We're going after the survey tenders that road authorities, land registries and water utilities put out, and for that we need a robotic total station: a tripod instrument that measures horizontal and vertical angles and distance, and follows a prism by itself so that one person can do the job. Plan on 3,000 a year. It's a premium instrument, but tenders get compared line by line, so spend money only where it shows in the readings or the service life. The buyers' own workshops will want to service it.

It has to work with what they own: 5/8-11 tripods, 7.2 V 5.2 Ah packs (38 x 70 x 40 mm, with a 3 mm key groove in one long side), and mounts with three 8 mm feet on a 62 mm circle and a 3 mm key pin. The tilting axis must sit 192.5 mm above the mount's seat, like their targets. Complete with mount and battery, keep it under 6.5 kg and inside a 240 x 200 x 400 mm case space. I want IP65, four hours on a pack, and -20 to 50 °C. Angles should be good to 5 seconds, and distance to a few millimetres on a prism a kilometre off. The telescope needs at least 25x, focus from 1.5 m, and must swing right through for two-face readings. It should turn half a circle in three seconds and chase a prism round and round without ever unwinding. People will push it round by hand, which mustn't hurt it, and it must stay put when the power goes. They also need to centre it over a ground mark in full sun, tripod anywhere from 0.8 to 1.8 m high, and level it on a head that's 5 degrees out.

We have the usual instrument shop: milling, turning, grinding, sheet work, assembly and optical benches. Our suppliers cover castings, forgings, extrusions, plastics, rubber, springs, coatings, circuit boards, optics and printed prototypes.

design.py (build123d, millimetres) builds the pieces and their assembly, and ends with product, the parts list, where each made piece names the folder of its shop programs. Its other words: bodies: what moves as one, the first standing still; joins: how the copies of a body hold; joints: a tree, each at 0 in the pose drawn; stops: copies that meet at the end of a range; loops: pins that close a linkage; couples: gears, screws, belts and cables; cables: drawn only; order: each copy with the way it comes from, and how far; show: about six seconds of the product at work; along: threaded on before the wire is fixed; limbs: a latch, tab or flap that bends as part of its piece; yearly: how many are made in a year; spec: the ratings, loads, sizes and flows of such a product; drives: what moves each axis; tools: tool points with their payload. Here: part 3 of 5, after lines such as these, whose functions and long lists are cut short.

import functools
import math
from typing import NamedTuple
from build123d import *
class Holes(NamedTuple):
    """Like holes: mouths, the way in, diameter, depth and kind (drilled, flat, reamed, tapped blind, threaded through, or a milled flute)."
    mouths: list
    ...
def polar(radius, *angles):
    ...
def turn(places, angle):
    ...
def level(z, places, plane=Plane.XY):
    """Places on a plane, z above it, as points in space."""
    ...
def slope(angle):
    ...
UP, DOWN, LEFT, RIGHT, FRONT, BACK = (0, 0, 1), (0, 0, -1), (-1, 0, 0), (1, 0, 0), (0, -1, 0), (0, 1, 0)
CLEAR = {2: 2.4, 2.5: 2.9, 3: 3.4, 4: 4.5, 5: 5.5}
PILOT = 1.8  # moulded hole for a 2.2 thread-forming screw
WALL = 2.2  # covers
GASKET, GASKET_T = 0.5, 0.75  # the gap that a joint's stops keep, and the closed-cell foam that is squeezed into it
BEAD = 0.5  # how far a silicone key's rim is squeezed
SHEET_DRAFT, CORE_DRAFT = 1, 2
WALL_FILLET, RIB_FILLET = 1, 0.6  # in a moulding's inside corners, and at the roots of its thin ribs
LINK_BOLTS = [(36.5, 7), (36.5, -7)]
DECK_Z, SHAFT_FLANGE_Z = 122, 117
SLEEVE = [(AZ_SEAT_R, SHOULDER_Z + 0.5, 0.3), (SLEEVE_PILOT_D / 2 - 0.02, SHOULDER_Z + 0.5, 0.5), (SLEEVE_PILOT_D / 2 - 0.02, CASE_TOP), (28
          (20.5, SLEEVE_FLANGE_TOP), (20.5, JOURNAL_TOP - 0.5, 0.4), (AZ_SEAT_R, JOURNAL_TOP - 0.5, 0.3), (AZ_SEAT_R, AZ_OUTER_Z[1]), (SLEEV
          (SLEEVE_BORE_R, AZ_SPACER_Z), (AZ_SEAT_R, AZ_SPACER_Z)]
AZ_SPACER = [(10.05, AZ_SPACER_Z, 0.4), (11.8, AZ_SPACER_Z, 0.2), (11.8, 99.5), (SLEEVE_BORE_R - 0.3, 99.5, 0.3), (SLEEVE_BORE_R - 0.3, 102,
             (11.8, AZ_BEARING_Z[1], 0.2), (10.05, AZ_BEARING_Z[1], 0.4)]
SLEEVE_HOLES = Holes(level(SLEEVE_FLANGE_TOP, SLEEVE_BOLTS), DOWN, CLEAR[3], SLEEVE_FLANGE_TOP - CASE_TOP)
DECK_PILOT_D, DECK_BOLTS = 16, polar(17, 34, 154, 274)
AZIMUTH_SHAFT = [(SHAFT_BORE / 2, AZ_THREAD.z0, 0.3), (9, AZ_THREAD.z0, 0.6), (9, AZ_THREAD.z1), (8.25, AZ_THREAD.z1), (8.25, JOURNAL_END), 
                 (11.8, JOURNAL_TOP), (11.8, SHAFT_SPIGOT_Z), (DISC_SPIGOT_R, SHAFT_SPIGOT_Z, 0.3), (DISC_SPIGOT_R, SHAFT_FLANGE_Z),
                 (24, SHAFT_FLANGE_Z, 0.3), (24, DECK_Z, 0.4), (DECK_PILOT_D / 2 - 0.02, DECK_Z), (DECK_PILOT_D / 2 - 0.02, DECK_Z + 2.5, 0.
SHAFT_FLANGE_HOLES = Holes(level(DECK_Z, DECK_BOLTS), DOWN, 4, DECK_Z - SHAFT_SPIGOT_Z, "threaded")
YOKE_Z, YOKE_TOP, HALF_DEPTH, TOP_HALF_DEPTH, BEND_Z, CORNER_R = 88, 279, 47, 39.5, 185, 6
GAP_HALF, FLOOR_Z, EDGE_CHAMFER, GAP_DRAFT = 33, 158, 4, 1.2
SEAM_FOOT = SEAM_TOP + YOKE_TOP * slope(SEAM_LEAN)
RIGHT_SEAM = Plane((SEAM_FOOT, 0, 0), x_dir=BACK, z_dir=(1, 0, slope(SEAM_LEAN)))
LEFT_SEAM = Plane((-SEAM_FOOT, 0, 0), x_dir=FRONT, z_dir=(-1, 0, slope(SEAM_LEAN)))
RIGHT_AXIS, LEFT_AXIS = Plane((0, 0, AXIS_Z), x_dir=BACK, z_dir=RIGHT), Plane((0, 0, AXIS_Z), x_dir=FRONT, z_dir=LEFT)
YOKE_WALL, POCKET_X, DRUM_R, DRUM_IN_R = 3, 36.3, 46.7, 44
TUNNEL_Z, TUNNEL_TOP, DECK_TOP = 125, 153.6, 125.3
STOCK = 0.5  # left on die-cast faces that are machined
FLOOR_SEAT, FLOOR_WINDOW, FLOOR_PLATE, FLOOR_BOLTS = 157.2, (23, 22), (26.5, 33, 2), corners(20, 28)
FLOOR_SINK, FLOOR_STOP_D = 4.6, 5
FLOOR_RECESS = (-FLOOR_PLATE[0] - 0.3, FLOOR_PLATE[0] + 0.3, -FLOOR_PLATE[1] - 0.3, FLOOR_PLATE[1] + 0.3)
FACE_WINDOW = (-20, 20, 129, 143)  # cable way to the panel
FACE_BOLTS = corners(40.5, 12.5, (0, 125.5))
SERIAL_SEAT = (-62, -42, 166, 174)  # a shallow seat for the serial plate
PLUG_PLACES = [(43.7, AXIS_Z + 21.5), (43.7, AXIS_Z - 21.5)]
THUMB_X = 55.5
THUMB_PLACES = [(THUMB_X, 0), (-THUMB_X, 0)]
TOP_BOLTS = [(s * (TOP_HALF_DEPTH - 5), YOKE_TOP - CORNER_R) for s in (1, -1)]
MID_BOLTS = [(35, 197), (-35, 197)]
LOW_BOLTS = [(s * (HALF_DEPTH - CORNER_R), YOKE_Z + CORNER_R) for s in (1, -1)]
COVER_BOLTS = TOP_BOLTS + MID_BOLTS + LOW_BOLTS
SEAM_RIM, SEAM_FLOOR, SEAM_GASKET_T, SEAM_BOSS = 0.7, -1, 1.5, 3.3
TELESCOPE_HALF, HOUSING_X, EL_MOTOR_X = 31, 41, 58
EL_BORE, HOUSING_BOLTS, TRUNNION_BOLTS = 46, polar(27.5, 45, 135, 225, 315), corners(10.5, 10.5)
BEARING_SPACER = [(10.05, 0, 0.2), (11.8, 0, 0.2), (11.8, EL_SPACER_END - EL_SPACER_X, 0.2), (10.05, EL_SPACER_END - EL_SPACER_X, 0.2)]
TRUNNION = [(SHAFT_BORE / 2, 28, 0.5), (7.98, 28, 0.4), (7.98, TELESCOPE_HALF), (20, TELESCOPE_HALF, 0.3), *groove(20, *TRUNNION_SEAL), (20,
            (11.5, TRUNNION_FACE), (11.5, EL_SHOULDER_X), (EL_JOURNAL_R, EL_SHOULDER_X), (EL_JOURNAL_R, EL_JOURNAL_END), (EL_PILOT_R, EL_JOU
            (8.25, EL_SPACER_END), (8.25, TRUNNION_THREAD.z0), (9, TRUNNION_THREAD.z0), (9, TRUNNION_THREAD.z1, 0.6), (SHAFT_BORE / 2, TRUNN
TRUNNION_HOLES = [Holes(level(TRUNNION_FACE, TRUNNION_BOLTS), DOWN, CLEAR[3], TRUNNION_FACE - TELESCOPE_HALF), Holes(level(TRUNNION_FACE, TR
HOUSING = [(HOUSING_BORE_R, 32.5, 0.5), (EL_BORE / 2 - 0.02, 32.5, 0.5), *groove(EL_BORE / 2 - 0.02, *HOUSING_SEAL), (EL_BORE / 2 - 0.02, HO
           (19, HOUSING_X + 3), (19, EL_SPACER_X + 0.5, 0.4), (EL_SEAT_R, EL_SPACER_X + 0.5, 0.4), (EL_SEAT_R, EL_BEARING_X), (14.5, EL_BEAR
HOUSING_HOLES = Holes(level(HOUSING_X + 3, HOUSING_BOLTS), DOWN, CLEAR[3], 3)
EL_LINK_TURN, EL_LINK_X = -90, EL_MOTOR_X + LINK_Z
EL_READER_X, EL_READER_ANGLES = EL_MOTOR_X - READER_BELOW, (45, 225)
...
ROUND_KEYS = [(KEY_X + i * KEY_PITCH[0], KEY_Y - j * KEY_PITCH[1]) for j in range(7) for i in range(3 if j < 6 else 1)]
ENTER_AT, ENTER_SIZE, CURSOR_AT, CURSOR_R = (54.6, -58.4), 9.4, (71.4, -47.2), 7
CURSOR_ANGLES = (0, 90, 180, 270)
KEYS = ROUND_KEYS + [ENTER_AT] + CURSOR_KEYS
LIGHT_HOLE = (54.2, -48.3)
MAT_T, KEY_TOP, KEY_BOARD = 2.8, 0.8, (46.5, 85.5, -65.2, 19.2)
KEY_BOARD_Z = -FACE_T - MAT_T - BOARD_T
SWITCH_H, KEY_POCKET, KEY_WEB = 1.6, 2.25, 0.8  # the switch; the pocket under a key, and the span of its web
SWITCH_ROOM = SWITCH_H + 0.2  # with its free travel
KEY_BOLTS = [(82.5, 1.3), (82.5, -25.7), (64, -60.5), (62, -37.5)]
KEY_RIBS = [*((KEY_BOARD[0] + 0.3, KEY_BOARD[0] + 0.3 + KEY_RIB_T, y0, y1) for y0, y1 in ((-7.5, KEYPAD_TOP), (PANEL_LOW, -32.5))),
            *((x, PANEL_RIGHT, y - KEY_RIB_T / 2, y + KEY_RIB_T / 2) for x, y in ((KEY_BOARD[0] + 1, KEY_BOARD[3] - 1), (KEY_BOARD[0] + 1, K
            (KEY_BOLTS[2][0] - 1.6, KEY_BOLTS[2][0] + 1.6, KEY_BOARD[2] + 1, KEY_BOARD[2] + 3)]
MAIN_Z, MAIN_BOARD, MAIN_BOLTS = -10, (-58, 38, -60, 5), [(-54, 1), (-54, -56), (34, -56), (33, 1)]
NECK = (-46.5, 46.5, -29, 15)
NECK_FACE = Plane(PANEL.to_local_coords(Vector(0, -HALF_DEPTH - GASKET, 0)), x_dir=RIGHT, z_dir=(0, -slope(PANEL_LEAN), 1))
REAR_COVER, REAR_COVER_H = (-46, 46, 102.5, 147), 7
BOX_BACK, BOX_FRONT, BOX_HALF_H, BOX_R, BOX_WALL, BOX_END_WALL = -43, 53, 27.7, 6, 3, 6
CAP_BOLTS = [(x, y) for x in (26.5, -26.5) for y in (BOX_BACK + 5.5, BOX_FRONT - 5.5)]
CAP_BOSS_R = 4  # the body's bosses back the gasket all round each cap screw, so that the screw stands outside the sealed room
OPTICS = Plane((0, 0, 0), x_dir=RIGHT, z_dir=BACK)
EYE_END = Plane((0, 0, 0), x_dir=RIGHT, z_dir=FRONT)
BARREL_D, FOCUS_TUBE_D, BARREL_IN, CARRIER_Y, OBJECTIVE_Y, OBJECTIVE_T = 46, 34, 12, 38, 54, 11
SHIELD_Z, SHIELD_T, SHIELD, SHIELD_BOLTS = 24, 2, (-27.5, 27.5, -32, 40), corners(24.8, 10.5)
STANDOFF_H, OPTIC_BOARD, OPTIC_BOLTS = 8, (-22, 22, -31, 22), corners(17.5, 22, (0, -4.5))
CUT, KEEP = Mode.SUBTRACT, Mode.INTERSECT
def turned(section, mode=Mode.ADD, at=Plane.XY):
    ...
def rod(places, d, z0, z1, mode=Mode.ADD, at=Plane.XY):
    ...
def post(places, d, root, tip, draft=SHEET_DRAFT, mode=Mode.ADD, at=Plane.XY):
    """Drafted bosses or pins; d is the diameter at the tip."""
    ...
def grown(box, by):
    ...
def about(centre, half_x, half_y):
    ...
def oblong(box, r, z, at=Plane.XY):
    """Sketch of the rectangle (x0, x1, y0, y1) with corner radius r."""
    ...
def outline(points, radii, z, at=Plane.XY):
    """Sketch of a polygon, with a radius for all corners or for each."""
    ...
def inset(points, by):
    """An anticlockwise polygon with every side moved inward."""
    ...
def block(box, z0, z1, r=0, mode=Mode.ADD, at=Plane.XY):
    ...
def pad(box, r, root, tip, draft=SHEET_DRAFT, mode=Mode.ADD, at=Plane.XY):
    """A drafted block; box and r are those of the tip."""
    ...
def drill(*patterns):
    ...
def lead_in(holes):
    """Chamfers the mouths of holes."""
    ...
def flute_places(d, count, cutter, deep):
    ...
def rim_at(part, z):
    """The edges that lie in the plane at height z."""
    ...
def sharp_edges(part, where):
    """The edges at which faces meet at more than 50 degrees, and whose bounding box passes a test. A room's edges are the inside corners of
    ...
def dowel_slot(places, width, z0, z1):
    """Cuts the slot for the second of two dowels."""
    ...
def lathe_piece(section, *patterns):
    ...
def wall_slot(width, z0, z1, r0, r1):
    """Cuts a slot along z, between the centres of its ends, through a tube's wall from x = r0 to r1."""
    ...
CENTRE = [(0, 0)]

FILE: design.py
def make_bearing_sleeve():
    return lathe_piece(SLEEVE, SLEEVE_HOLES)


def make_azimuth_spacer():
    return lathe_piece(AZ_SPACER)


def make_azimuth_shaft():
    return lathe_piece(AZIMUTH_SHAFT, SHAFT_FLANGE_HOLES)


# ======== yoke ========

def side_outline(at, z, across=0.0, top=0.0, bottom=0.0, r=CORNER_R):
    """An upright seen from the side: straight below, bowed in toward the top. The arguments move its sides inward."""
    bow = (YOKE_TOP - BEND_Z) ** 2 / (2 * (HALF_DEPTH - TOP_HALF_DEPTH))
    low, high, half = YOKE_Z + bottom, YOKE_TOP - top, HALF_DEPTH - across
    narrow = HALF_DEPTH - bow + math.sqrt((bow - across) ** 2 - (high - BEND_Z) ** 2)
    with BuildSketch(at.offset(z)) as sketch:
        with BuildLine():
            Polyline((-half, BEND_Z), (-half, low), (half, low), (half, BEND_Z))
            TangentArc((half, BEND_Z), (narrow, high), tangent=(0, 1))
            Line((narrow, high), (-narrow, high))
            TangentArc((-half, BEND_Z), (-narrow, high), tangent=(0, 1))
        make_face()
        fillet(sketch.vertices().filter_by(lambda v: abs(v.Y - BEND_Z) > 1), r)
    return sketch.sketch


SIDE = Plane.YZ
ACROSS = Plane.XZ
POCKET_MOUTH = 72


def corner_bosses(reach):
    """The four corner screws' bosses as rectangles that run out into the walls."""
    return [(x - (reach if x > 0 else 15), x + (15 if x > 0 else reach), y - (reach if y > BEND_Z else 15), y + (15 if y > BEND_Z else reach)) for x, y in TOP_BOLTS + LOW_BOLTS]

def upright_pocket(wall):
    """The hollow of the right upright and its half of the tunnel, for a given wall."""
    less = YOKE_WALL - wall
    with BuildPart() as pocket:
        loft([side_outline(SIDE, x, by, by, by, 3) for x, by in ((POCKET_X - less, wall + 4), (POCKET_X - less + 3.2, wall + 0.8), (POCKET_MOUTH, wall - 0.1))], ruled=True)
        rod(CENTRE, 2 * (DRUM_R - less), YOKE_Z, TUNNEL_Z + 3, CUT)
        pad((-42 - less, 42 + less, TUNNEL_Z + 1.1 - less, TUNNEL_TOP - 1.1 + less), 5, 48, 0, 1.3, at=SIDE)
    return pocket.part


@functools.cache
def upright_room():
    with BuildPart() as room:
        add(upright_pocket(YOKE_WALL))
        for box in corner_bosses(SEAM_BOSS) + [about((y + math.copysign(6, y), z), 6 + SEAM_BOSS, SEAM_BOSS) for y, z in MID_BOLTS]:
            pad(box, SEAM_BOSS - 0.1, POCKET_X, POCKET_MOUTH, 1.3, CUT, SIDE)
        for z in sorted({z for x, z in FACE_BOLTS}):
            for y in (-HALF_DEPTH, HALF_DEPTH):
                pad(about((y, z), 9.5, 3), 2.5, 0 if z > TUNNEL_Z else POCKET_X, FACE_BOLTS[0][0] + 4, 1.3, CUT, SIDE)
        pad((-4.3, 4.3, YOKE_TOP - 8.7, YOKE_TOP + 5), 2.5, POCKET_X, THUMB_X + 5, 1.3, CUT, SIDE)
        post(CENTRE, EL_BORE + 7, POCKET_X, HOUSING_X + STOCK, 4, CUT, RIGHT_AXIS)
        post(HOUSING_BOLTS, 6.5, POCKET_X, HOUSING_X + STOCK, 4, CUT, RIGHT_AXIS)
    return room.part


def gap_between(z0, z1, lean):
    """A cut between the uprights, drafted both ways from the middle; lean is the loft's mode, CUT above the bridge and ADD for the body that is cut out below it."""
    more = (HALF_DEPTH + 1) * slope(GAP_DRAFT)
    middle = (-GAP_HALF, GAP_HALF, z0, z1)
    loft([oblong(grown(middle, more), 5 + more, -HALF_DEPTH - 1, ACROSS), oblong(middle, 5, 0, ACROSS), oblong(grown(middle, more), 5 + more, HALF_DEPTH + 1, ACROSS)], ruled=True, mode=lean)


@functools.cache
def yoke_skin():
    with BuildPart() as under:
        gap_between(YOKE_Z - 20, DECK_Z - 1.5, Mode.ADD)
        rod(CENTRE, 2 * DRUM_R, YOKE_Z, DECK_Z, CUT)
    with BuildPart() as skin:
        extrude(side_outline(SIDE, 0), SEAM_FOOT, both=True)
        gap_between(FLOOR_Z, YOKE_TOP + 20, CUT)
        mouth = skin.edges().filter_by(lambda e: abs(e.center().X) < GAP_HALF + 2 and e.center().Z > FLOOR_Z - 2 and (abs(e.center().Y) > 30 or e.center().Z > YOKE_TOP - 1))
        chamfer(mouth, EDGE_CHAMFER)
        add(under.part, mode=CUT)
        rod(CENTRE, 2 * DRUM_R, YOKE_Z, YOKE_Z + CORNER_R)  # the drum stays whole past the rounded lower edges, for the seal's track and its lead-in
        for seam in (RIGHT_SEAM, LEFT_SEAM):
            split(bisect_by=seam.offset(-GASKET), keep=Keep.BOTTOM)
    return skin.part


def face_windows(mode=Mode.ADD):
    for s in (1, -1):
        pad(FACE_WINDOW, 3, s * (HALF_DEPTH + 1), s * 36, 3, mode, ACROSS)


def trunnion_core(axis):
    post(CENTRE, EL_BORE - 2, HOUSING_X + 1, GAP_HALF - 1, 3, at=axis)


def deck_core(mode=Mode.ADD):
    """Goes down through the floor's window, and leaves a flat seat on top of the deck."""
    pad(about((0, 0), *FLOOR_WINDOW), 6, FLOOR_SEAT, TUNNEL_TOP - 2, 5, mode)
    post(CENTRE, DECK_TOP_D, TUNNEL_TOP - 2, DECK_TOP, 2, mode)


@functools.cache
def yoke_casting():
    with BuildPart() as posts:
        for (x, z), y in zip(PLUG_PLACES, PLUG_SEATS):
            pad((y + 0.6, y + 7.5, z - 3, z + 3), 1, POCKET_X, x + 4, 2, at=SIDE)
        for bolt, pin in zip(TILT_BOLTS, TILT_PINS):
            pad(about(((bolt[0] + pin[0]) / 2, TILT_Z), 5.5, 3), 2.8, POCKET_X, HOUSING_X + STOCK, 4, at=RIGHT_AXIS)
        post(DRIVE_BOLTS, 5.5, POCKET_X, DRIVE_X, 1.5, at=RIGHT_AXIS)
        post(turn(LINK_BOLTS, EL_LINK_TURN), 5.5, POCKET_X, EL_LINK_X, 1.2, at=RIGHT_AXIS)
        pad(about((0, -LINK_BOLTS[0][0]), LINK_BOLTS[0][1] - 1, 0.8), 0, POCKET_X, EL_LINK_X - 2, 1.2, at=RIGHT_AXIS)
        post(EL_READER_BOLTS, 5, POCKET_X, EL_READER_X, 2, at=LEFT_AXIS)
        post(PORT_BOLTS, 5.5, POCKET_X, PORT_X, 1.3, at=LEFT_AXIS)
        post(FLOOR_BOLTS, FLOOR_STOP_D, FLOOR_SEAT - GASKET, FLOOR_SEAT, 5)
    with BuildPart() as plummet_posts:
        for height, across in PLUMMET_HOLDER_BOLTS:
            pad((*PLUMMET_POST[:2], PLUMMET_Z + height - 3, PLUMMET_Z + height + 3), 2.8, -POCKET_X, -PLUMMET_POST[2], 1.3, at=SIDE)
        split(bisect_by=PLUMMET.offset(PLUMMET_HOLDER_AT + STOCK), keep=Keep.BOTTOM)
        rod(CENTRE, 2 * DRUM_R - 1, YOKE_Z, TUNNEL_Z, CUT)
    with BuildPart() as openings:
        turned([(0, YOKE_Z), (DRUM_IN_R, YOKE_Z), (DRUM_IN_R - 0.9, DECK_Z, 0.4), (26, DECK_Z), (25.5, DECK_Z - STOCK), (0, DECK_Z - STOCK)])
        face_windows()
        trunnion_core(RIGHT_AXIS)
        trunnion_core(LEFT_AXIS)
        pad(FLOOR_RECESS, 4.3, FLOOR_Z + 3, FLOOR_SEAT - GASKET, 5)
        deck_core()
    with BuildPart() as yoke:
        add(yoke_skin())
        add([upright_room(), upright_room().mirror(SIDE)], mode=CUT)
        add(openings.part, mode=CUT)
        add([posts.part, plummet_posts.part])
        pad(SERIAL_SEAT, 1.5, HALF_DEPTH + 0.1, HALF_DEPTH - 0.3, 10, CUT, ACROSS)
    return yoke.part


PLUMMET_BORE = Holes([tuple(PLUMMET.from_local_coords((0, 0, 92)))], tuple(-PLUMMET.z_dir), HOSE_SEAT_D, 92 - PLUMMET_STEP + 4, "flat")


def seam_rebate(seam):
    return side_outline(seam, SEAM_FLOOR, SEAM_RIM, SEAM_RIM, SEAM_RIM, CORNER_R - SEAM_RIM)


def make_yoke():
    with BuildPart() as milled:
        rod(CENTRE, DECK_SEAT_D, DECK_Z - STOCK, DECK_Z)
        rod(CENTRE, DECK_PILOT_D, DECK_Z, DECK_TOP)
        for axis in (RIGHT_AXIS, LEFT_AXIS):
            rod(CENTRE, HOUSING_SEAT_D, HOUSING_X, HOUSING_X + STOCK, at=axis)
    with BuildPart() as rebates:
        for seam in (RIGHT_SEAM, LEFT_SEAM):
            extrude(seam_rebate(seam), -SEAM_FLOOR, dir=seam.z_dir)
        block((-29.8, 29.8, YOKE_Z + 10, YOKE_TOP - 10), -90, 90, mode=CUT, at=SIDE)  # the posts in the middle stand
    with BuildPart() as yoke:
        add(yoke_casting())
        add([milled.part, rebates.part], mode=CUT)
        drill(DRUM_BORE, *EL_BORES, TILT_PADS, TILT_PIN_HOLES, *YOKE_RIGHT_HOLES, *YOKE_LEFT_HOLES, *YOKE_COVER_SEATS, *YOKE_COVER_HOLES, *YOKE_FACE_HOLES, *YOKE_PLUG_HOLES,
              THUMB_HOLES, FLOOR_HOLES, DECK_HOLES, DECK_TURRET_HOLES, PLUMMET_BORE, PLUMMET_PADS, PLUMMET_PAD_HOLES)
        for bore in (DRUM_BORE, *EL_BORES):
            lead_in(bore)
    return yoke.part


def make_floor_plate():
    half_x, half_y, t = FLOOR_PLATE
    with BuildPart() as plate:
        block(about((0, 0), half_x, half_y), 0, t, 4)
        with Locations(*level(t, FLOOR_BOLTS)):
            CounterSinkHole(CLEAR[2] / 2, FLOOR_SINK / 2, counter_sink_angle=90)
    return plate.part


def make_floor_gasket():
    with BuildPart() as gasket:
        block(about((0, 0), *FLOOR_PLATE[:2]), 0, GASKET_T, 4)
        block(grown(about((0, 0), *FLOOR_WINDOW), 0.6), 0, GASKET_T, 6.6, CUT)
        rod(FLOOR_BOLTS, FLOOR_STOP_D + 0.3, 0, GASKET_T, CUT)
    return gasket.part


def make_trunnion():
    return lathe_piece(TRUNNION, *TRUNNION_HOLES)


def make_bearing_housing():
    return lathe_piece(HOUSING, HOUSING_HOLES)


def make_bearing_spacer():
    return lathe_piece(BEARING_SPACER)


def make_tilt_sensor():
    length, width, height = TILT_SIZE
    with BuildPart() as sensor:
        block(about((0, TILT_Z), length / 2, width / 2), 0, height, 2)
        block(about((0, TILT_Z), TILT_PINS[0][0] + 3, 4), 0, 2, 3)
        rod(TILT_BOLTS, CLEAR[2.5], 0, 2, CUT)
        rod(TILT_PINS[:1], 2.02, 0, 2, CUT)
        dowel_slot(TILT_PINS, 2.02, 0, 2)
    return sensor.part


# ======== optical plummet ========

def make_prism_turret():
    with BuildPart() as turret:
        turned(TURRET)
        drill(*TURRET_HOLES, TURRET_SPOT, TURRET_PORT)
        block((TURRET_FLAT, 15, -15, 15), TURRET_FOOT, TURRET_TOP, mode=CUT)
    return turret.part


FOCUS_SLOT = 2.1


def make_plummet_tube():
    with BuildPart() as tube:
        turned(PLUMMET_TUBE)
        wall_slot(FOCUS_SLOT, PLUMMET_PIN_AT, PLUMMET_PIN_AT + PLUMMET_TRAVEL, 3, 8)
        drill(*RETICLE_HOLES)
    return tube.part


def plummet_holder_blank():
    with BuildPart() as blank:
        extrude(outline(PLUMMET_HOLDER_OUTLINE, (3, 3, 3, 3, 2, 3, 7.5, 3), 0), PLUMMET_HOLDER_T, dir=UP)
    return blank.part


def make_plummet_holder():
    with BuildPart() as holder:
        add(plummet_holder_blank())
        drill(*PLUMMET_HOLDER_HOLES, *PLUMMET_CLAMP_HOLES)
        block((PLUMMET_JAW_X, 0, -PLUMMET_HOLDER_SLIT / 2, PLUMMET_HOLDER_SLIT / 2), 0, PLUMMET_HOLDER_T, mode=CUT)
    return holder.part


def make_plummet_collar():
    return lathe_piece(PLUMMET_COLLAR, PLUMMET_COLLAR_HOLES)


def make_dog_screw():
    """ISO 4028, M2 x 3."""
    with BuildPart() as piece:
        turned([(0, -3), (DOG_D / 2, -3), (DOG_D / 2, -2.4), (1, -2.4, 0.2), (1, 0), (0, 0)])
        with BuildSketch():
            RegularPolygon(0.45, 6, major_radius=False)
        extrude(amount=-0.8, mode=CUT)
    return piece.part


def make_plummet_cell():
    return lathe_piece(PLUMMET_CELL, PLUMMET_CELL_HOLE)


def make_plummet_slider():
    return lathe_piece(PLUMMET_SLIDER, PLUMMET_SLIDER_HOLE)


PLUMMET_RING_FLUTES = Holes(level(PLUMMET_RING_END, flute_places(PLUMMET_RING_D, 20, 4, 0.6)), DOWN, 4, PLUMMET_RING_END - PLUMMET_RING_AT, "flute")
PLUMMET_EYE_FLUTES = Holes(level(PLUMMET_END, flute_places(20.2, 12, 3, 0.7)), DOWN, 3, 7, "flute")


def make_plummet_ring():
    with BuildPart() as grip:
        turned(PLUMMET_RING)
        fillet(rim_at(grip, PLUMMET_DOME_AT), PLUMMET_DOME_R)
        drill(PLUMMET_RING_FLUTES)
    return grip.part


def make_plummet_eyepiece():
    return lathe_piece(PLUMMET_EYE, PLUMMET_EYE_FLUTES, PLUMMET_STOP_HOLE)


# ======== side covers and doors ========

@functools.cache
def side_skin(wall=0.0):
    """The outside that the right cover and the left cover with its doors share; with a wall, the room inside it."""
    knee, far = SHOULDER - wall * 0.35, CROWN + 1.7
    rows = [(-0.01 if wall else 0, 0, 0.7, 0.5), (knee, SHOULDER_IN * knee / SHOULDER, 1.5, 1.2), (far, SHOULDER_IN + far - SHOULDER + wall * 0.41, 2.8, 4.5)]
    with BuildPart() as skin:
        loft([side_outline(Plane.XY, z, across + wall, top + wall, bottom + wall, CORNER_R - wall) for z, across, top, bottom in rows], ruled=True)
        with BuildSketch(Plane.YZ) as crown:
            with Locations((CROWN_AT, CROWN - CROWN_R)):
                Circle(CROWN_R - wall)
            Rectangle(400, 100, align=(Align.MIN, Align.CENTER), mode=KEEP)
        extrude(amount=60, both=True, mode=KEEP)
        fillet(skin.faces().sort_by(Axis.Z)[-1].edges(), 3.4 - wall)
    return skin.part


def cover_bosses(top):
    """Cuts the six screw bosses out of a cover's room."""
    for box in corner_bosses(4.3):
        pad(box, 4, top, -1, mode=CUT)
    for x, y in MID_BOLTS:
        post([(x, y)], 8.4, top, -1, mode=CUT)
        pad((x + 3, x + 15, y - 0.6, y + 0.6) if x > 0 else (x - 15, x - 3, y - 0.6, y + 0.6), 0, top, -1, 0.6, CUT)


@functools.cache
def corner_stops():
    """Feet under the corner bosses, inside the gasket, on which the screws clamp."""
    with BuildPart() as stops:
        for box in corner_bosses(SEAM_BOSS):
            block(box, SEAM_FLOOR, 0, 3)
        extrude(side_outline(Plane.XY, SEAM_FLOOR, 3.3, 3.3, 3.3, 2.7), -SEAM_FLOOR, dir=UP, mode=KEEP)
    return stops.part


def cover_screw_holes(top):
    rod(MID_BOLTS, 7, SEAM_FLOOR, 0)
    add(corner_stops())
    post(COVER_BOLTS, 5.2, top, COVER_SEAT, 0.7, CUT)
    rod(COVER_BOLTS, CLEAR[2.5], SEAM_FLOOR, COVER_SEAT, CUT)
    for x, y in TOP_BOLTS + LOW_BOLTS:
        out_x, out_y = polar(1, CORNER_NOTCH_TURN)[0]
        outward = Plane((x, y, 0), x_dir=(math.copysign(out_x, x), math.copysign(out_y, y - BEND_Z), 0), z_dir=UP)
        pad((0, CORNER_R, -CORNER_NOTCH / 2, CORNER_NOTCH / 2), 0, top, CORNER_NOTCH_Z, 0.7, CUT, outward)


def dial_seats(wall, mode=Mode.ADD):
    post(DIAL_PLACES, DIAL_D + 3 - wall, DIAL_FACE - 6 - wall, DIAL_FACE - wall, 38, mode)


def trigger_outline(by):
    return about(TRIGGER_AT, TRIGGER_SIZE[0] / 2 + by, TRIGGER_SIZE[1] / 2 + by)


def make_right_cover():
    with BuildPart() as room:
        add(side_skin(WALL))
        dial_seats(WALL)
        fillet(rim_at(room, DIAL_FACE - WALL), WALL_FILLET)
        cover_bosses(CROWN)
        fillet(sharp_edges(room, lambda box: box.max.Z > 1 and any(math.dist(tuple(box.center())[:2], bolt) < 12 for bolt in COVER_BOLTS)), WALL_FILLET)
        post([JOG_BOLT], 5, CROWN, JOG_Z + BOARD_T, mode=CUT)
        pad(trigger_outline(2.4), 6, CROWN, TRIGGER_SEAT, 10, CUT)
    with BuildPart() as cover:
        add(side_skin())
        dial_seats(0)
        add(room.part, mode=CUT)
        cover_screw_holes(CROWN)
        rod(DIAL_PLACES, 7.2, CROWN, DIAL_FACE, CUT)
        block(trigger_outline(0.25), TRIGGER_SEAT, DIAL_FACE, 4, CUT)
        rod([JOG_BOLT], PILOT, JOG_Z, JOG_Z + BOARD_T + 5.8, CUT)
    return cover.part


def hinge_lug(y0, y1, root, tail=0.0, reach=6.0, rise=0.0):
    """A hinge eye that reaches from the wall round the pin; its flanks are drafted, and a door's rises into the skin."""
    top = HINGE_Z + HINGE_R
    with BuildPart() as lug:
        profile = [(HINGE_X - HINGE_R - tail - 0.02 * (top - root), root), (HINGE_X + reach, root), (HINGE_X + reach - 0.1, top + rise), (HINGE_X - HINGE_R - tail, top)]
        extrude(outline(profile, (0, 0, 0, HINGE_R - 0.05), -y1 - 1, ACROSS), y1 - y0 + 2, dir=FRONT)
        pad((HINGE_X - 20, HINGE_X + 20, y0, y1), 0, root, top + rise, 0.7, KEEP)
    return lug.part


def battery_well(by):
    return about(BATTERY_AT, BATTERY_SIZE[0] / 2 + 0.4 + by, BATTERY_SIZE[1] / 2 + 0.4 + by)


def latch_slot(place):
    return place[0] + LATCH_SLOT[0], place[0] + LATCH_SLOT[1], place[1] - LATCH_HALF - 0.5, place[1] + LATCH_HALF + 0.5


LEFT_PLUMMET = Plane(LEFT_SEAM.to_local_coords(PLUMMET.origin), z_dir=LEFT_SEAM.to_local_coords(LEFT_SEAM.origin + PLUMMET.z_dir))


@functools.cache
def plummet_notch():
    """Room for the plummet tube in the left cover, open toward the seam."""
    with BuildPart() as notch:
        rod(CENTRE, HOSE_SEAT_D, PLUMMET_STEP, PLUMMET_RING_AT + 5, at=LEFT_PLUMMET)
        across = Plane(LEFT_PLUMMET.origin + LEFT_PLUMMET.z_dir * PLUMMET_STEP, x_dir=LEFT_PLUMMET.z_dir, z_dir=LEFT_PLUMMET.z_dir.cross(Vector(UP)).cross(LEFT_PLUMMET.z_dir))
        pad((0, PLUMMET_RING_AT + 5 - PLUMMET_STEP, -HOSE_SEAT_D / 2 - 0.05, HOSE_SEAT_D / 2 + 0.05), 0, -14, 0, at=across)
    return notch.part

@functools.cache
def left_cover_moulding():
    with BuildPart() as room:
        add(side_skin(WALL))
        split(bisect_by=Plane.XY.offset(SHOULDER - WALL), keep=Keep.BOTTOM)
        cover_bosses(SHOULDER)
        pad(battery_well(2), 4, SHOULDER - 1, BATTERY_Z - 2, mode=CUT)
        fillet(sharp_edges(room, lambda box: box.max.Z > 1), WALL_FILLET)
    with BuildPart() as well:
        pad(battery_well(2), 4, SHOULDER - 1, BATTERY_Z - 2)
        fillet(rim_at(well, BATTERY_Z - 2), WALL_FILLET + 2)
    with BuildPart() as bay:
        pad(battery_well(0), 2, SHOULDER, BATTERY_Z)
        fillet(rim_at(bay, BATTERY_Z), WALL_FILLET)
    with BuildPart() as kept:
        block((-60, 60, 60, 300), -1, SHOULDER)
        x, y = DOOR_NOTCH[0] + 1.5, DOOR_NOTCH[1] + 0.7  # the door's tongue swings past the rear corner
        for box in ((x, 60, y, 300), (-60, -x, y, 300)):
            pad(box, 1.5, SHOULDER, CROWN + 1)
    with BuildPart() as cover:
        add(side_skin())
        add(kept.part, mode=KEEP)
        for y in (BATTERY_HINGE, PORT_HINGE):
            add(hinge_lug(y - HINGE_PIN_L / 2, y - KNUCKLE_HALF - HINGE_PLAY, 0))
            add(hinge_lug(y + KNUCKLE_HALF + HINGE_PLAY, y + HINGE_PIN_L / 2, 0))
        block((HINGE_X + HINGE_R + 0.1, 0, YOKE_Z, DOOR_NOTCH[1]), SHOULDER, CROWN, mode=CUT)
        add(room.part, mode=CUT)
        add(well.part)
        add(bay.part, mode=CUT)
        pad(about((0, DOOR_SPLIT), *GATE_ROOM[:2]), 1.5, SHOULDER, SHOULDER - GATE_ROOM[2], 30, CUT)
        pad((BATTERY_KEY[0] - 1.5, BATTERY_KEY[0] + 1.5, BATTERY_KEY[1] - 0.7, BATTERY_KEY[1] + 0.7), 0.3, BATTERY_Z, SHOULDER - 4.5, 0.7)
        block(about(CONTACT_AT, CONTACT_SIZE[0] / 2, CONTACT_SIZE[1] / 2), BATTERY_Z - 2, BATTERY_Z, 0.5, CUT)
        block(about(PORT_AT, *PORT_WINDOW), SHOULDER - WALL, SHOULDER, 2, CUT)
        for place in LATCH_PLACES:
            block(latch_slot(place), SHOULDER - WALL, SHOULDER, 0.5, CUT)
        cover_screw_holes(CROWN)
        add(plummet_notch(), mode=CUT)
    return cover.part


COVER_HINGE_HOLES = [Holes([(HINGE_X, y + s * lug, HINGE_Z) for lug in (-HINGE_PIN_L / 2 - 1, KNUCKLE_HALF - 1)], (0, s, 0), 2, 8) for y, s in ((BATTERY_HINGE, 1), (PORT_HINGE, -1))]


def make_left_cover():
    with BuildPart() as cover:
        add(left_cover_moulding())
        drill(*COVER_HINGE_HOLES)
    return cover.part


def latch_notch(place):
    return place[0] + LATCH_NOTCH, place[0] + 50, place[1] - LATCH_HALF - 0.4, place[1] + LATCH_HALF + 0.4


def latch_bolts(*places):
    return [(place[0] + x, place[1] + y) for place in places for x, y in LATCH_BOLTS]


def door_plan(which, wall):
    """What a door keeps of the side's skin."""
    edge = DOOR_GAP + wall
    if which == "battery":
        pad((-60, 60, 60, DOOR_SPLIT - edge - 0.3), 0, SHOULDER, CROWN + 1, mode=KEEP)
    else:
        pad((-60, 60, DOOR_SPLIT + edge + 0.3, 300), 0, SHOULDER, CROWN + 1, mode=KEEP)
        x, y = DOOR_NOTCH[0] - wall, DOOR_NOTCH[1] - wall
        for box in ((x, 60, y, 300), (-60, -x, y, 300)):  # clears the two top screws
            pad(box, 2 + wall, CROWN + 1, SHOULDER, mode=CUT)


@functools.cache
def door_room(which, wall):
    with BuildPart() as room:
        add(side_skin(wall))
        door_plan(which, wall)
    return room.part


@functools.cache
def door_moulding(which):
    hinge, latch = (BATTERY_HINGE, LATCH_PLACES[0]) if which == "battery" else (PORT_HINGE, LATCH_PLACES[1])
    centre, (half_x, half_y) = DOOR_SEALS[which]
    with BuildPart() as seal_rib:
        pad(about(centre, half_x + 0.6, half_y + 0.6), 4.6, CROWN, SHOULDER + DOOR_SEAL_SHUT, 0.7)
        pad(about(centre, half_x - 0.9, half_y - 0.9), 3.1, SHOULDER, CROWN, 0.7, CUT)
    with BuildPart() as room:
        add(door_room(which, WALL))
        fillet(sharp_edges(room, lambda box: box.max.Z > SHOULDER + 1), WALL_FILLET)
        add(seal_rib.part, mode=CUT)
        if which == "battery":  # two ribs keep the pack on its contacts
            for x in (-10, 10):
                pad(about((BATTERY_AT[0] + x, BATTERY_AT[1]), 0.7, 25), 0, CROWN, BATTERY_Z + BATTERY_SIZE[2], mode=CUT)
        fillet(sharp_edges(room, lambda box: box.min.Z > BATTERY_Z + BATTERY_SIZE[2] + 0.5), RIB_FILLET)
        post(latch_bolts(latch), 4.8, CROWN, LATCH_FOOT, mode=CUT)
    with BuildPart() as door:
        add(side_skin())
        door_plan(which, 0)
        split(bisect_by=Plane.XY.offset(DOOR_Z), keep=Keep.TOP)
        add(hinge_lug(hinge - KNUCKLE_HALF, hinge + KNUCKLE_HALF, DOOR_Z, tail=2, reach=12, rise=3))
        for y in (hinge - KNUCKLE_HALF - 2.9, hinge + KNUCKLE_HALF + 2.9):  # room for the cover's lugs
            pad((-60, HINGE_X + HINGE_R + 0.6, y - 2.6, y + 2.6), 0, CROWN, SHOULDER, mode=CUT)
        add(room.part, mode=CUT)
        pad(latch_notch(latch), 0.5, CROWN + 1, SHOULDER, mode=CUT)
        rod(latch_bolts(latch), PILOT, LATCH_FOOT, LATCH_FOOT + 5.3, CUT)
    return door.part


DOOR_HINGE_HOLES = {door: [Holes([(HINGE_X, y - s * (KNUCKLE_HALF + 1), HINGE_Z)], (0, s, 0), 2.1, KNUCKLE_HALF + 2) for s in (1, -1)] for door, y in (("battery", BATTERY_HINGE), ("port", PORT_HINGE))}


def make_door(which):
    with BuildPart() as door:
        add(door_moulding(which))
        drill(*DOOR_HINGE_HOLES[which])
    return door.part


def make_battery_door():
    return make_door("battery")


def make_port_door():
    return make_door("port")


def latch_moulding():
    """Foot, spring leaf, finger tab and hook in one section; a pull on the door draws the hook tighter. z runs along the door's edge."""
    with BuildPart() as latch:
        loft([outline(inset(LATCH_OUTLINE, by), 0, z) for z, by in ((-LATCH_HALF, 0.09), (0, 0), (LATCH_HALF, 0.09))], ruled=True)
        for s in (1, -1):
            lead_in = [(11.9, s * (LATCH_HALF - LATCH_LEAD_IN)), (14.3, s * (LATCH_HALF + 0.1)), (11.9, s * (LATCH_HALF + 0.1))]
            extrude(outline(lead_in, 0, 34, SIDE), 4, dir=RIGHT, mode=CUT)
    return latch.part


LATCH_HOLE = Holes([(x, LATCH_FOOT, z) for x, z in LATCH_BOLTS], FRONT, CLEAR[2], 1.8)
LATCH_DIMPLE = Holes([(38.3, 24.25, 0)], (*polar(-1, 50)[0], 0), 1.2, 0.5, "flat")


def make_latch():
    with BuildPart() as latch:
        add(latch_moulding())
        drill(LATCH_HOLE, LATCH_DIMPLE)
    return latch.part


def catch_room(by):
    half_x, half_y, depth = CATCH_ROOM
    with BuildPart() as room:
        pad(about((0, 0), half_x + by, half_y + by), 0.5 + by, 0, depth + by)
    return room.part


def make_catch_cap():
    with BuildPart() as cap:
        add(catch_room(CATCH_WALL))
        add(catch_room(0), mode=CUT)
    return cap.part


def side_gasket_ring():
    for by, mode in ((SEAM_RIM + 0.1, Mode.ADD), (3.1, CUT)):
        extrude(side_outline(Plane.XY, 0, by, by, by, CORNER_R - by), SEAM_GASKET_T, dir=UP, mode=mode)


def make_side_gasket():
    with BuildPart() as gasket:
        side_gasket_ring()
    return gasket.part


def make_plummet_side_gasket():
    with BuildPart() as gasket:
        side_gasket_ring()
        block((40, 50, PLUMMET_Z - HOSE_SEAT_D / 2, PLUMMET_Z + HOSE_SEAT_D / 2), 0, SEAM_GASKET_T, mode=CUT)
    return gasket.part


def frame_gasket(box, r, width, t):
    with BuildPart() as gasket:
        block(box, 0, t, r)
        block(grown(box, -width), 0, t, max(r - width, 1), CUT)
    return gasket.part


def door_gasket(which):
    centre, (half_x, half_y) = DOOR_SEALS[which]
    return frame_gasket(about(centre, half_x + 1.7, half_y + 1.7), 5.7, 3.4, DOOR_SEAL_T)


def make_battery_gasket():
    return door_gasket("battery")


def make_port_gasket():
    return door_gasket("port")


def make_battery():
    with BuildPart() as pack:
        block(about(BATTERY_AT, BATTERY_SIZE[0] / 2, BATTERY_SIZE[1] / 2), BATTERY_Z, BATTERY_Z + BATTERY_SIZE[2], 3)
        fillet(rim_at(pack, BATTERY_Z + BATTERY_SIZE[2]), 2.5)
        fillet(rim_at(pack, BATTERY_Z), WALL_FILLET)
        block(about(BATTERY_KEY, 2.3, 1.5), BATTERY_Z, SHOULDER, mode=CUT)
    return pack.part


def make_battery_contacts():
    half_x, half_y = CONTACT_SIZE[0] / 2, CONTACT_SIZE[1] / 2
    with BuildPart() as contacts:
        block(about(CONTACT_AT, half_x + 2, half_y + 2), BATTERY_Z - 5, BATTERY_Z - 2, 1)
        block(about(CONTACT_AT, half_x, half_y), BATTERY_Z - 2, BATTERY_Z - 0.8, 0.5)
        rod([(CONTACT_AT[0] + x, CONTACT_AT[1]) for x in (-6, 0, 6)], 2, BATTERY_Z - 0.8, BATTERY_Z)
    return contacts.part


DIAL_SHAFT_TOP, DIAL_HUB_Z = DIAL_Z + DIAL_H - 2, 2.6


def flatted(d, z0, z1, mode=Mode.ADD):
    """A dial encoder's 6 mm shaft with its flat."""
    with BuildSketch(Plane.XY.offset(z0)) as section:
        Circle(d / 2)
        with Locations((d / 2 + 0.5, 0)):
            Rectangle(4, d, mode=CUT)
    extrude(section.sketch, z1 - z0, mode=mode)


def make_jog_dial():
    r = DIAL_D / 2
    with BuildPart() as dial:
        turned([(r - 2.6, 0), (r, 0), (r - 0.4, DIAL_H, 1.2), (0, DIAL_H), (0, DIAL_HUB_Z), (4.8, DIAL_HUB_Z), (4.9, DIAL_H - 2), (r - 2.9, DIAL_H - 2, 0.8)])
        post(flute_places(DIAL_D, DIAL_RIBS, 1.8, 0.6), 1.8, DIAL_H, 0, 3, CUT)
        flatted(5.96, DIAL_HUB_Z, DIAL_H - 2, CUT)
    return dial.part


def make_dial_encoder():
    with BuildPart() as encoder:
        block(about((0, 0), 6, 6), JOG_Z + BOARD_T, DIAL_FACE - WALL, 1)
        rod(CENTRE, 7, DIAL_FACE - WALL, DIAL_FACE + 2.6)
        rod(CENTRE, 6.05, DIAL_FACE - 5, DIAL_FACE + 2.6, CUT)
    return encoder.part


def make_dial_shaft():
    with BuildPart() as shaft:
        rod(CENTRE, 6, DIAL_FACE - 5, DIAL_Z + DIAL_HUB_Z)
        flatted(6, DIAL_Z + DIAL_HUB_Z, DIAL_SHAFT_TOP)
    return shaft.part


def make_dial_nut():
    with BuildPart() as nut:
        with BuildSketch():
            RegularPolygon(5, 6, major_radius=False)
            Circle(3.5, mode=CUT)
        extrude(amount=2)
    return nut.part


def make_trigger():
    """A silicone key whose skirt is squeezed between the cover and the jog board; its stem stands just over the switch."""
    foot = JOG_Z + BOARD_T
    with BuildPart() as trigger:
        block(trigger_outline(2), foot, TRIGGER_SEAT + BEAD, 5.8)
        block(trigger_outline(0.9), TRIGGER_SEAT, TRIGGER_SEAT + BEAD, 4.7, CUT)
        pad(trigger_outline(-0.2), 3.6, TRIGGER_SEAT, TRIGGER_TOP, 2)
        fillet(rim_at(trigger, TRIGGER_TOP), 1.2)
        for k in range(-2, 3):
            block(about((TRIGGER_AT[0], TRIGGER_AT[1] + 2.8 * k), 6, 0.4), TRIGGER_TOP - 0.4, TRIGGER_TOP, mode=CUT)
        block(trigger_outline(0.7), foot, TRIGGER_SEAT - 0.7, 4.5, CUT)
        post([TRIGGER_AT], 3, TRIGGER_SEAT - 0.7, foot + SWITCH_ROOM, 8)
    return trigger.part


def make_rear_cover():
    with BuildPart() as room:
        pad(grown(REAR_COVER, -2.4), 2, 0, REAR_COVER_H - WALL, 4)
        pad(grown(FACE_WINDOW, 2.7), 5, REAR_COVER_H, 0, mode=CUT)  # a rib presses the gasket round the yoke's window
        pad(grown(FACE_WINDOW, 1.2), 3.5, 0, REAR_COVER_H - WALL, 2)
        for x, y in FACE_BOLTS:
            pad(about((x + math.copysign(4, x), y), 8.3, 4.3), 4.2, REAR_COVER_H, 0, mode=CUT)
    with BuildPart() as cover:
        pad(grown(REAR_COVER, -0.5), 5, 0, REAR_COVER_H, 4)
        fillet(rim_at(cover, REAR_COVER_H), 1.2)
        add(room.part, mode=CUT)
        post(FACE_BOLTS, 6.2, REAR_COVER_H, 2.5, mode=CUT)
        rod(FACE_BOLTS, CLEAR[3], 0, 2.5, CUT)
    return cover.part


def make_face_gasket():
    with BuildPart() as gasket:
        block(grown(REAR_COVER, -0.3), 0, GASKET_T, 5)
        block(grown(FACE_WINDOW, 0.5), 0, GASKET_T, 3, CUT)
        rod(FACE_BOLTS, 7, 0, GASKET_T, CUT)  # each grips a washer, on which its screw clamps
    return gasket.part


# ======== handle ========

def leg_x(z):
    return LEG_OUT + (LEG_SHOULDER - LEG_OUT) * (z - FOOT_H) / (HANDLE_H - FOOT_H)


def arch(y, outer, inner, low):
    """The grip with both legs; outer and inner move its two edges into it."""
    top, under, leg = HANDLE_H - outer, GRIP_UNDER + inner, LEG_IN + inner
    right = [(leg, low), (leg_x(low) - outer, low), (leg_x(top) - outer, top)]
    points = [(-leg, under), (leg, under), *right, *((-x, z) for x, z in right[::-1])]
    return outline(points, (12 + inner, 12 + inner, 0, 0, 22 - outer, 22 - outer, 0, 0), y, ACROSS)


def handle_foot_section(y, inner, outer, top):
    return outline([(inner, 0), (outer, 0), (outer, top * 0.4), (outer - top * 0.2, top), (inner + top * 0.18, top), (inner, top * 0.55)], (0, 0, 2, 1, 2.5, 2), y, ACROSS)


@functools.cache
def handle_pockets(by=0.0):
    """Pockets in the front, parted by ribs."""
    floor, wall = -GRIP_HALF + 3.5 - by, HANDLE_WALL - by
    with BuildPart() as pockets:
        loft([arch(floor, wall + 0.4, wall - 0.2, 23.3 - by), arch(GRIP_HALF + 4, wall, wall - 0.6, 22.9 - by)], ruled=True)
        if not by:
            for x in (-70, 70):
                pad(about((x, 47.5), 12, 0.9), 0, floor, GRIP_HALF + 4, 0.7, CUT, ACROSS)
            for x in (-50, 0, 47, 53.5):
                pad(about((x, 67.5), 1, 8), 0, floor, GRIP_HALF - 1, 0.7, CUT, ACROSS)
            pad(about((50.2, 67.5), 3, 8), 0, floor, floor + 1, 0.7, CUT, ACROSS)
            fillet(sharp_edges(pockets, lambda box: box.max.Y > 0), WALL_FILLET)
            post([(-50, 67.5), (0, 67.5)], 4, floor, GRIP_HALF - 1, 0.6, CUT, ACROSS)
    return pockets.part


def thumb_relief(side, by=0.0):
    """Room for a thumb screw's head in the leg; behind the parting its sides lean 5 degrees, where the core shuts on the cavity."""
    points = [(LEG_IN - 2, FOOT_H + 0.3 - by), (THUMB_X + 7.6 + by, FOOT_H + 0.3 - by), (THUMB_X + 7.6 + by, 44.5), (LEG_IN - 2, 48.5 + by)]
    return [outline([(side * x, z) for x, z in inset(points, -more)], 0, y, ACROSS) for y, more in ((-8 - by, -8 * slope(5)), (0, 0.1), (GRIP_HALF + 1, 0.25))]


def foot_facets(lower=0.0):
    """Cuts a foot's top away where it falls from the leg to both ends."""
    for s in (1, -1):
        loft([outline([(x, z - lower), (100, z - lower), (100, 30), (x - 30 + z - lower, 30)], 0, s * y, ACROSS) for y, x, z in FOOT_FACET], ruled=True, mode=CUT)


@functools.cache
def handle_foot_room(by=0.0):
    with BuildPart() as room:
        levels = [(0, 36, 84.5, 24, 33.3), (7, 36.5, 84, 23, 31.3), (FOOT_H - 3.1 + by, 38.5, 81.3, 18, 23)]
        loft([outline(inset([(inner, -end), (76, -end), (outer, -knee), (outer, knee), (76, end), (inner, end)], -by), 2.5, z) for z, inner, outer, knee, end in levels], ruled=True)
        foot_facets(3.2 - by)
        pad(grown((65.5, 79.5, -9.5, 9.5), by), 2, FOOT_H - 4, 19.5 + by, 2)
        if not by:
            post([(THUMB_X, 0)], POST_D + 5, FOOT_H, 0, mode=CUT)
            pad((THUMB_X - 1, THUMB_X + 1, -40, 40), 0, FOOT_H, 0.01, mode=CUT)
            pad((30, THUMB_X, -1, 1), 0, FOOT_H, 0.01, mode=CUT)
            fillet(sharp_edges(room, lambda box: box.max.Z > 1), RIB_FILLET)
    return room.part


COMPASS_SLOT = (58.5, 64, 65.2, 68.4)


def make_handle():
    with BuildPart() as foot:
        rows = [(0, GAP_HALF, 87.8, FOOT_H), (25, GAP_HALF + 0.45, 87.3, FOOT_H - 0.45), (33, GAP_HALF + 0.9, 81, FOOT_H - 7), (36.5, GAP_HALF + 2.5, 78, 5.5)]
        loft([handle_foot_section(-y, *row) for y, *row in rows[:0:-1]] + [handle_foot_section(*row) for row in rows], ruled=True)
        foot_facets()
        post([(THUMB_X, 0)], 9, FOOT_H - 1, THUMB_SEAT, 10)
    with BuildPart() as handle:
        loft([arch(-GRIP_HALF, 0.25, 0.25, 10), arch(0, 0, 0, 10), arch(GRIP_HALF, 0.25, 0.25, 10)], ruled=True)
        fillet(handle.edges().filter_by(lambda e: abs(abs(e.center().Y) - GRIP_HALF) < 0.01 and e.center().Z > 11), 2.2)
        for side in (1, -1):
            loft(thumb_relief(side), ruled=True, mode=CUT)
        add([foot.part, foot.part.mirror(SIDE)])
        add([handle_pockets(), handle_foot_room(), handle_foot_room().mirror(SIDE)], mode=CUT)
        pad(COMPASS_SLOT, 1.2, -GRIP_HALF + 4, -GRIP_HALF - 1, mode=CUT, at=ACROSS)
        post(THUMB_PLACES, POST_D + 0.2, 0, POST_H + 0.5, 0.6, CUT)
        post(THUMB_PLACES, CLEAR[5], POST_H, THUMB_SEAT, 0.6, CUT)
    return handle.part


THUMB_FLUTES = Holes(level(11.3, flute_places(14, 12, 3, 0.5)), DOWN, 3, 7.5, "flute")


def make_handle_post():
    return lathe_piece(HANDLE_POST, POST_HOLE, POST_TOMMY_HOLE)


def make_thumb_screw():
    return lathe_piece(THUMB_SCREW, THUMB_FLUTES)


# ======== control panel ========

def panel_outline(z, by=0.0):
    points = [(PANEL_LEFT, PANEL_LOW), (PANEL_RIGHT, PANEL_LOW), (PANEL_RIGHT, KEYPAD_TOP), (PANEL_STEP, KEYPAD_TOP), (PANEL_STEP, SCREEN_TOP), (PANEL_LEFT, SCREEN_TOP)]
    r = max(4.5 - by, 1)
    return outline(inset(points, by), (r, r, r, max(2.5 - by, 0.8), 1 + by, r), z)


def panel_bosses(root, tip, reach):
    """Cuts the six screw bosses, each run into the nearest walls, out of a room."""
    for x, y in PANEL_BOLTS:
        x0, x1 = x - (10 if x < PANEL_LEFT + 10 else reach), x + (10 if x > PANEL_RIGHT - 10 else reach)
        pad((x0, x1, y - (10 if y < 0 else reach), y + (reach if y < 0 else 6)), 2.5, root, tip, mode=CUT)


def cursor_key(angle, z, by):
    wedge = inset([(-2.4, -2.2), (2.6, -5), (2.6, 5), (-2.4, 2.2)], -by)
    return outline([(CURSOR_AT[0] + x, CURSOR_AT[1] + y) for x, y in turn([(CURSOR_R + u, v) for u, v in wedge], angle)], (1.2 + by, 1.6 + by, 1.6 + by, 1.2 + by), z)


def keys(z0, z1, by, mode=Mode.ADD):
    """All 24 keys, grown by some play."""
    rod(ROUND_KEYS, KEY_D + 2 * by, z0, z1, mode)
    block(about(ENTER_AT, ENTER_SIZE / 2 + by, ENTER_SIZE / 2 + by), z0, z1, 3 + by, mode)
    for angle in CURSOR_ANGLES:
        extrude(cursor_key(angle, z0, by), z1 - z0, dir=UP, mode=mode)


def make_bezel():
    with BuildPart() as room:
        loft([panel_outline(-BEZEL_H, 2), panel_outline(-FACE_T, 2.2)], ruled=True)
        panel_bosses(-FACE_T, -BEZEL_H, 3)
        fillet(sharp_edges(room, lambda box: box.max.Z > 1 - BEZEL_H), WALL_FILLET)
    with BuildPart() as guard:  # a low rim round the enter key's upper right
        pad(about(ENTER_AT, ENTER_SIZE / 2 + 1.3, ENTER_SIZE / 2 + 1.3), 4.3, -KEYPAD_DROP, -0.4, 10)
        block((ENTER_AT[0] - 2, ENTER_AT[0] + 8, ENTER_AT[1] - 2, ENTER_AT[1] + 8), -KEYPAD_DROP, 0, mode=KEEP)
    with BuildPart() as bezel:
        loft([panel_outline(-BEZEL_H), panel_outline(-2.4, 0.2), panel_outline(0, 2)], ruled=True)
        for crease, edge, x1 in ((LOW_CREASE, PANEL_LOW - 1, PANEL_STEP + 0.8), (11.5, SCREEN_TOP + 1, PANEL_STEP)):  # the face falls away to its long edges
            extrude(outline([(crease, 0), (edge, -1.6), (edge, 1), (crease, 1)], 0, PANEL_LEFT, SIDE), x1 - PANEL_LEFT, dir=RIGHT, mode=CUT)
        pad((PANEL_STEP + 0.8, PANEL_RIGHT + 5, PANEL_LOW - 5, KEYPAD_TOP + 5), 0, 0.2, -KEYPAD_DROP, 35, CUT)
        for crease, edge in ((LOW_CREASE, PANEL_LOW - 1), (SCREEN_TOP, KEYPAD_TOP + 1)):  # and so does the keypad
            extrude(outline([(crease, -KEYPAD_DROP), (edge, -KEYPAD_DROP - 0.9), (edge, 1), (crease, 1)], 0, PANEL_STEP + 0.8, SIDE), PANEL_RIGHT - PANEL_STEP, dir=RIGHT, mode=CUT)
        add(guard.part)
        add(room.part, mode=CUT)
        window = about(SCREEN_AT, SCREEN_WINDOW[0] / 2, SCREEN_WINDOW[1] / 2)
        block(window, -FACE_T, 0, 1, CUT)
        pad(grown(window, 0.01), 1, 0.1, -1.2, 35, CUT)
        keys(-FACE_T, 0, 0.3, CUT)
        pad(about(CURSOR_AT, 8, 8), 2.5, 0, -KEYPAD_DROP - 0.5, 30, CUT)
        pad(about(CURSOR_AT, 2.3, 2.3), 1, -KEYPAD_DROP - 0.5, -KEYPAD_DROP + 0.3, 20)
        rod([LIGHT_HOLE], 1.6, -FACE_T, 0, CUT)
        post(PANEL_BOLTS, 4.6, 0, PANEL_BOLT_SEAT, mode=CUT)
        rod(PANEL_BOLTS, PANEL_STOP_D, PANEL_JOINT, -BEZEL_H)
        rod(PANEL_BOLTS, CLEAR[2], PANEL_JOINT, PANEL_BOLT_SEAT, CUT)
    return bezel.part


def panel_shell(wall):
    """The housing's outside, or with a wall its room: a tray, and a neck that leans back onto the yoke."""
    knee, floor = -PANEL_BACK + 2.5 + wall * 0.6, -PANEL_BACK + wall
    with BuildPart() as shell:
        loft([panel_outline(PANEL_JOINT, wall), panel_outline(knee, wall + 0.4), panel_outline(floor, wall + 2.4 - wall * 0.2)], ruled=True)
        if wall == WALL:
            fillet(rim_at(shell, knee) + rim_at(shell, floor), WALL_FILLET)
        pad(grown(NECK, -wall - 0.3), 4 - wall, -PANEL_BACK + 3, -45)
        split(bisect_by=NECK_FACE.offset(wall), keep=Keep.TOP)
    return shell.part


INSERT_HOLE, INSERT_L = 3, 4


def make_panel_housing():
    with BuildPart() as room:
        add(panel_shell(WALL))
        fillet(sharp_edges(room, lambda box: box.max.Z < -PANEL_BACK + WALL - 1), WALL_FILLET)
        panel_bosses(-PANEL_BACK, PANEL_JOINT, 3)
        for rib in KEY_RIBS:
            pad(rib, 0, -PANEL_BACK, KEY_BOARD_Z, 0.6, CUT)
        fillet(sharp_edges(room, lambda box: box.min.X > KEY_BOARD[0] and box.max.Z < -PANEL_BACK + WALL + 0.1), RIB_FILLET)
        post(MAIN_BOLTS, 4.8, -26, MAIN_Z - BOARD_T, mode=CUT)
    with BuildPart() as housing:
        add(panel_shell(0))
        fillet(rim_at(housing, -PANEL_BACK).filter_by(lambda e: abs(e.center().X) < NECK[1] + 1 and NECK[2] - 1 < e.center().Y < NECK[3] + 1), WALL_FILLET)  # the neck's root
        add(room.part, mode=CUT)
        post(KEY_BOLTS, 4.8, -PANEL_BACK + 1, KEY_BOARD_Z)
        rod(MAIN_BOLTS, PILOT, MAIN_Z - BOARD_T - 5.2, MAIN_Z, CUT)
        post(KEY_BOLTS, PILOT - 0.1, KEY_BOARD_Z, KEY_BOARD_Z - 6, 0.6, CUT)
        rod(PANEL_BOLTS, INSERT_HOLE, PANEL_JOINT - INSERT_L - 1, PANEL_JOINT, CUT)
        for x, z in FACE_BOLTS:
            middle = NECK_FACE.from_local_coords((x, z, WALL / 2))
            post([(middle.X, middle.Y)], 4.4, middle.Z + 3, middle.Z - 3, mode=CUT)
        low, high = (NECK_FACE.from_local_coords((0, z, WALL / 2)) for z in FACE_WINDOW[2:])
        pad((*FACE_WINDOW[:2], low.Y + 0.5, high.Y - 3), 2, high.Z + 1.5, low.Z - 3, mode=CUT)
    return housing.part


def make_panel_gasket():
    with BuildPart() as opening:
        extrude(panel_outline(0, 3.2), GASKET_T, dir=UP)
        panel_bosses(GASKET_T, 0, 4.2)
    with BuildPart() as gasket:
        extrude(panel_outline(0, 0.1), GASKET_T, dir=UP)
        add(opening.part, mode=CUT)
        rod(PANEL_BOLTS, PANEL_STOP_D + 0.2, 0, GASKET_T, CUT)
    return gasket.part


MAT_Z = -FACE_T - MAT_T


def keypad_plate(z0, z1, by=0.0):
    """The outline of key mat and key board, clear of the corner bosses."""
    block(grown(KEY_BOARD, -by), z0, z1, 2 - by)
    for x, y in PANEL_BOLTS[2::3]:
        block(about((x + 2, y + math.copysign(2, y)), 5.5 + by, 5.5 + by), z0, z1, 2.5 + by, CUT)


def make_key_mat():
    with BuildPart() as inside:
        keypad_plate(-FACE_T, -FACE_T + BEAD, 0.6)
    with BuildPart() as lip:  # seals against the bezel
        keypad_plate(-FACE_T, -FACE_T + BEAD)
        add(inside.part, mode=CUT)
    with BuildPart() as mat:
        keypad_plate(MAT_Z, -FACE_T)
        keys(-FACE_T, KEY_TOP, 0)
        fillet(rim_at(mat, KEY_TOP), 0.7)
        keys(MAT_Z, MAT_Z + KEY_POCKET, KEY_WEB, CUT)  # a thin web round each key lets its pip sink onto the switch
        rod(KEYS, 2.5, MAT_Z + SWITCH_ROOM, MAT_Z + KEY_POCKET)
        rod(KEY_BOLTS, 4.8, MAT_Z, -FACE_T - 0.5, CUT)
        rod([LIGHT_HOLE], 3, MAT_Z, MAT_Z + KEY_POCKET, CUT)  # daylight reaches its sensor through the web
        add(lip.part)
    return mat.part


def make_screen():
    length, width, t = SCREEN_MODULE
    with BuildPart() as screen:
        block(about(SCREEN_AT, length / 2, width / 2), -FACE_T - t, -FACE_T, 1)
        block(about(SCREEN_AT, SCREEN_WINDOW[0] / 2 - 0.3, SCREEN_WINDOW[1] / 2 - 0.3), -FACE_T, -1.5, 1)
    return screen.part


# ======== circuit boards ========

def board(box, *holes):
    with BuildPart() as bare:
        block(box, 0, BOARD_T, 2)
        for places, d in holes:
            rod(places, d, 0, BOARD_T, CUT)
    return bare.part


def make_drive_board():
    return board(DRIVE_BOARD, (DRIVE_BOLTS, 2.7))


def make_port_board():
    return board(PORT_BOARD, (PORT_BOLTS, 2.7), (CAPSULE_BOLTS, 2.2), (CENTRE, CAPSULE_D + 0.6))


def make_jog_board():
    with BuildPart() as bare:
        add(board(JOG_BOARD, ([JOG_BOLT], 2.4)))
        with BuildSketch():
            with Locations(*DIAL_PLACES), Locations((0, 5.6), (0, -5.6)):  # the lugs of an EC11 encoder
                SlotOverall(2.8, 1.5)
        extrude(amount=BOARD_T, mode=CUT)
    return bare.part


def flipped(places):
    """Places as a board sees them that lies face down."""
    return [(-x, y) for x, y in places]


def make_main_board():
    return board((-MAIN_BOARD[1], -MAIN_BOARD[0], *MAIN_BOARD[2:]), (flipped(MAIN_BOLTS), 2.4))


def make_key_board():
    with BuildPart() as bare:
        keypad_plate(0, BOARD_T)
        rod(KEY_BOLTS, 2.4, 0, BOARD_T, CUT)
    return bare.part


def make_optics_board():
    """Ranging board and tracker board share their outline."""
    return board(OPTIC_BOARD, (OPTIC_BOLTS, 2.7))


# ======== telescope ========

BOX = (-TELESCOPE_HALF, TELESCOPE_HALF, BOX_BACK, BOX_FRONT)


def cap_corners(reach):
    """A rectangle over each corner screw, reaching inward from it and out past the walls."""
    return [(x - (reach if x > 0 else 15), x + (15 if x > 0 else reach), y - (reach if y > 0 else 15), y + (15 if y > 0 else reach)) for x, y in CAP_BOLTS]

@functools.cache
def telescope_casting():
    inside = (-TELESCOPE_HALF + BOX_WALL + 0.6, TELESCOPE_HALF - BOX_WALL - 0.6, BOX_BACK + BOX_END_WALL + 0.6, BOX_FRONT - BOX_END_WALL - 0.6)
    with BuildPart() as room:
        pad(inside, 2, BOX_HALF_H, 0, 1.5)
        for box in cap_corners(CAP_BOSS_R):
            pad(box, CAP_BOSS_R, 0, BOX_HALF_H, 1.5, CUT)
        for x, y in SHIELD_BOLTS:
            pad(about((x + math.copysign(4, x), y), 6.3, 2.8), 2.3, 0, SHIELD_Z, 1.5, CUT)
    with BuildPart() as body:
        pad(grown(BOX, 0.3), BOX_R + 0.3, 0, BOX_HALF_H)
        add(room.part, mode=CUT)
        mirror(about=Plane.XY)
        post(CENTRE, BARREL_D - 2, BOX_FRONT + 2, 42, CORE_DRAFT, CUT, OPTICS)
        post(CENTRE, FOCUS_TUBE_D - 2, -BOX_BACK + 2, 35, CORE_DRAFT, CUT, EYE_END)
    return body.part
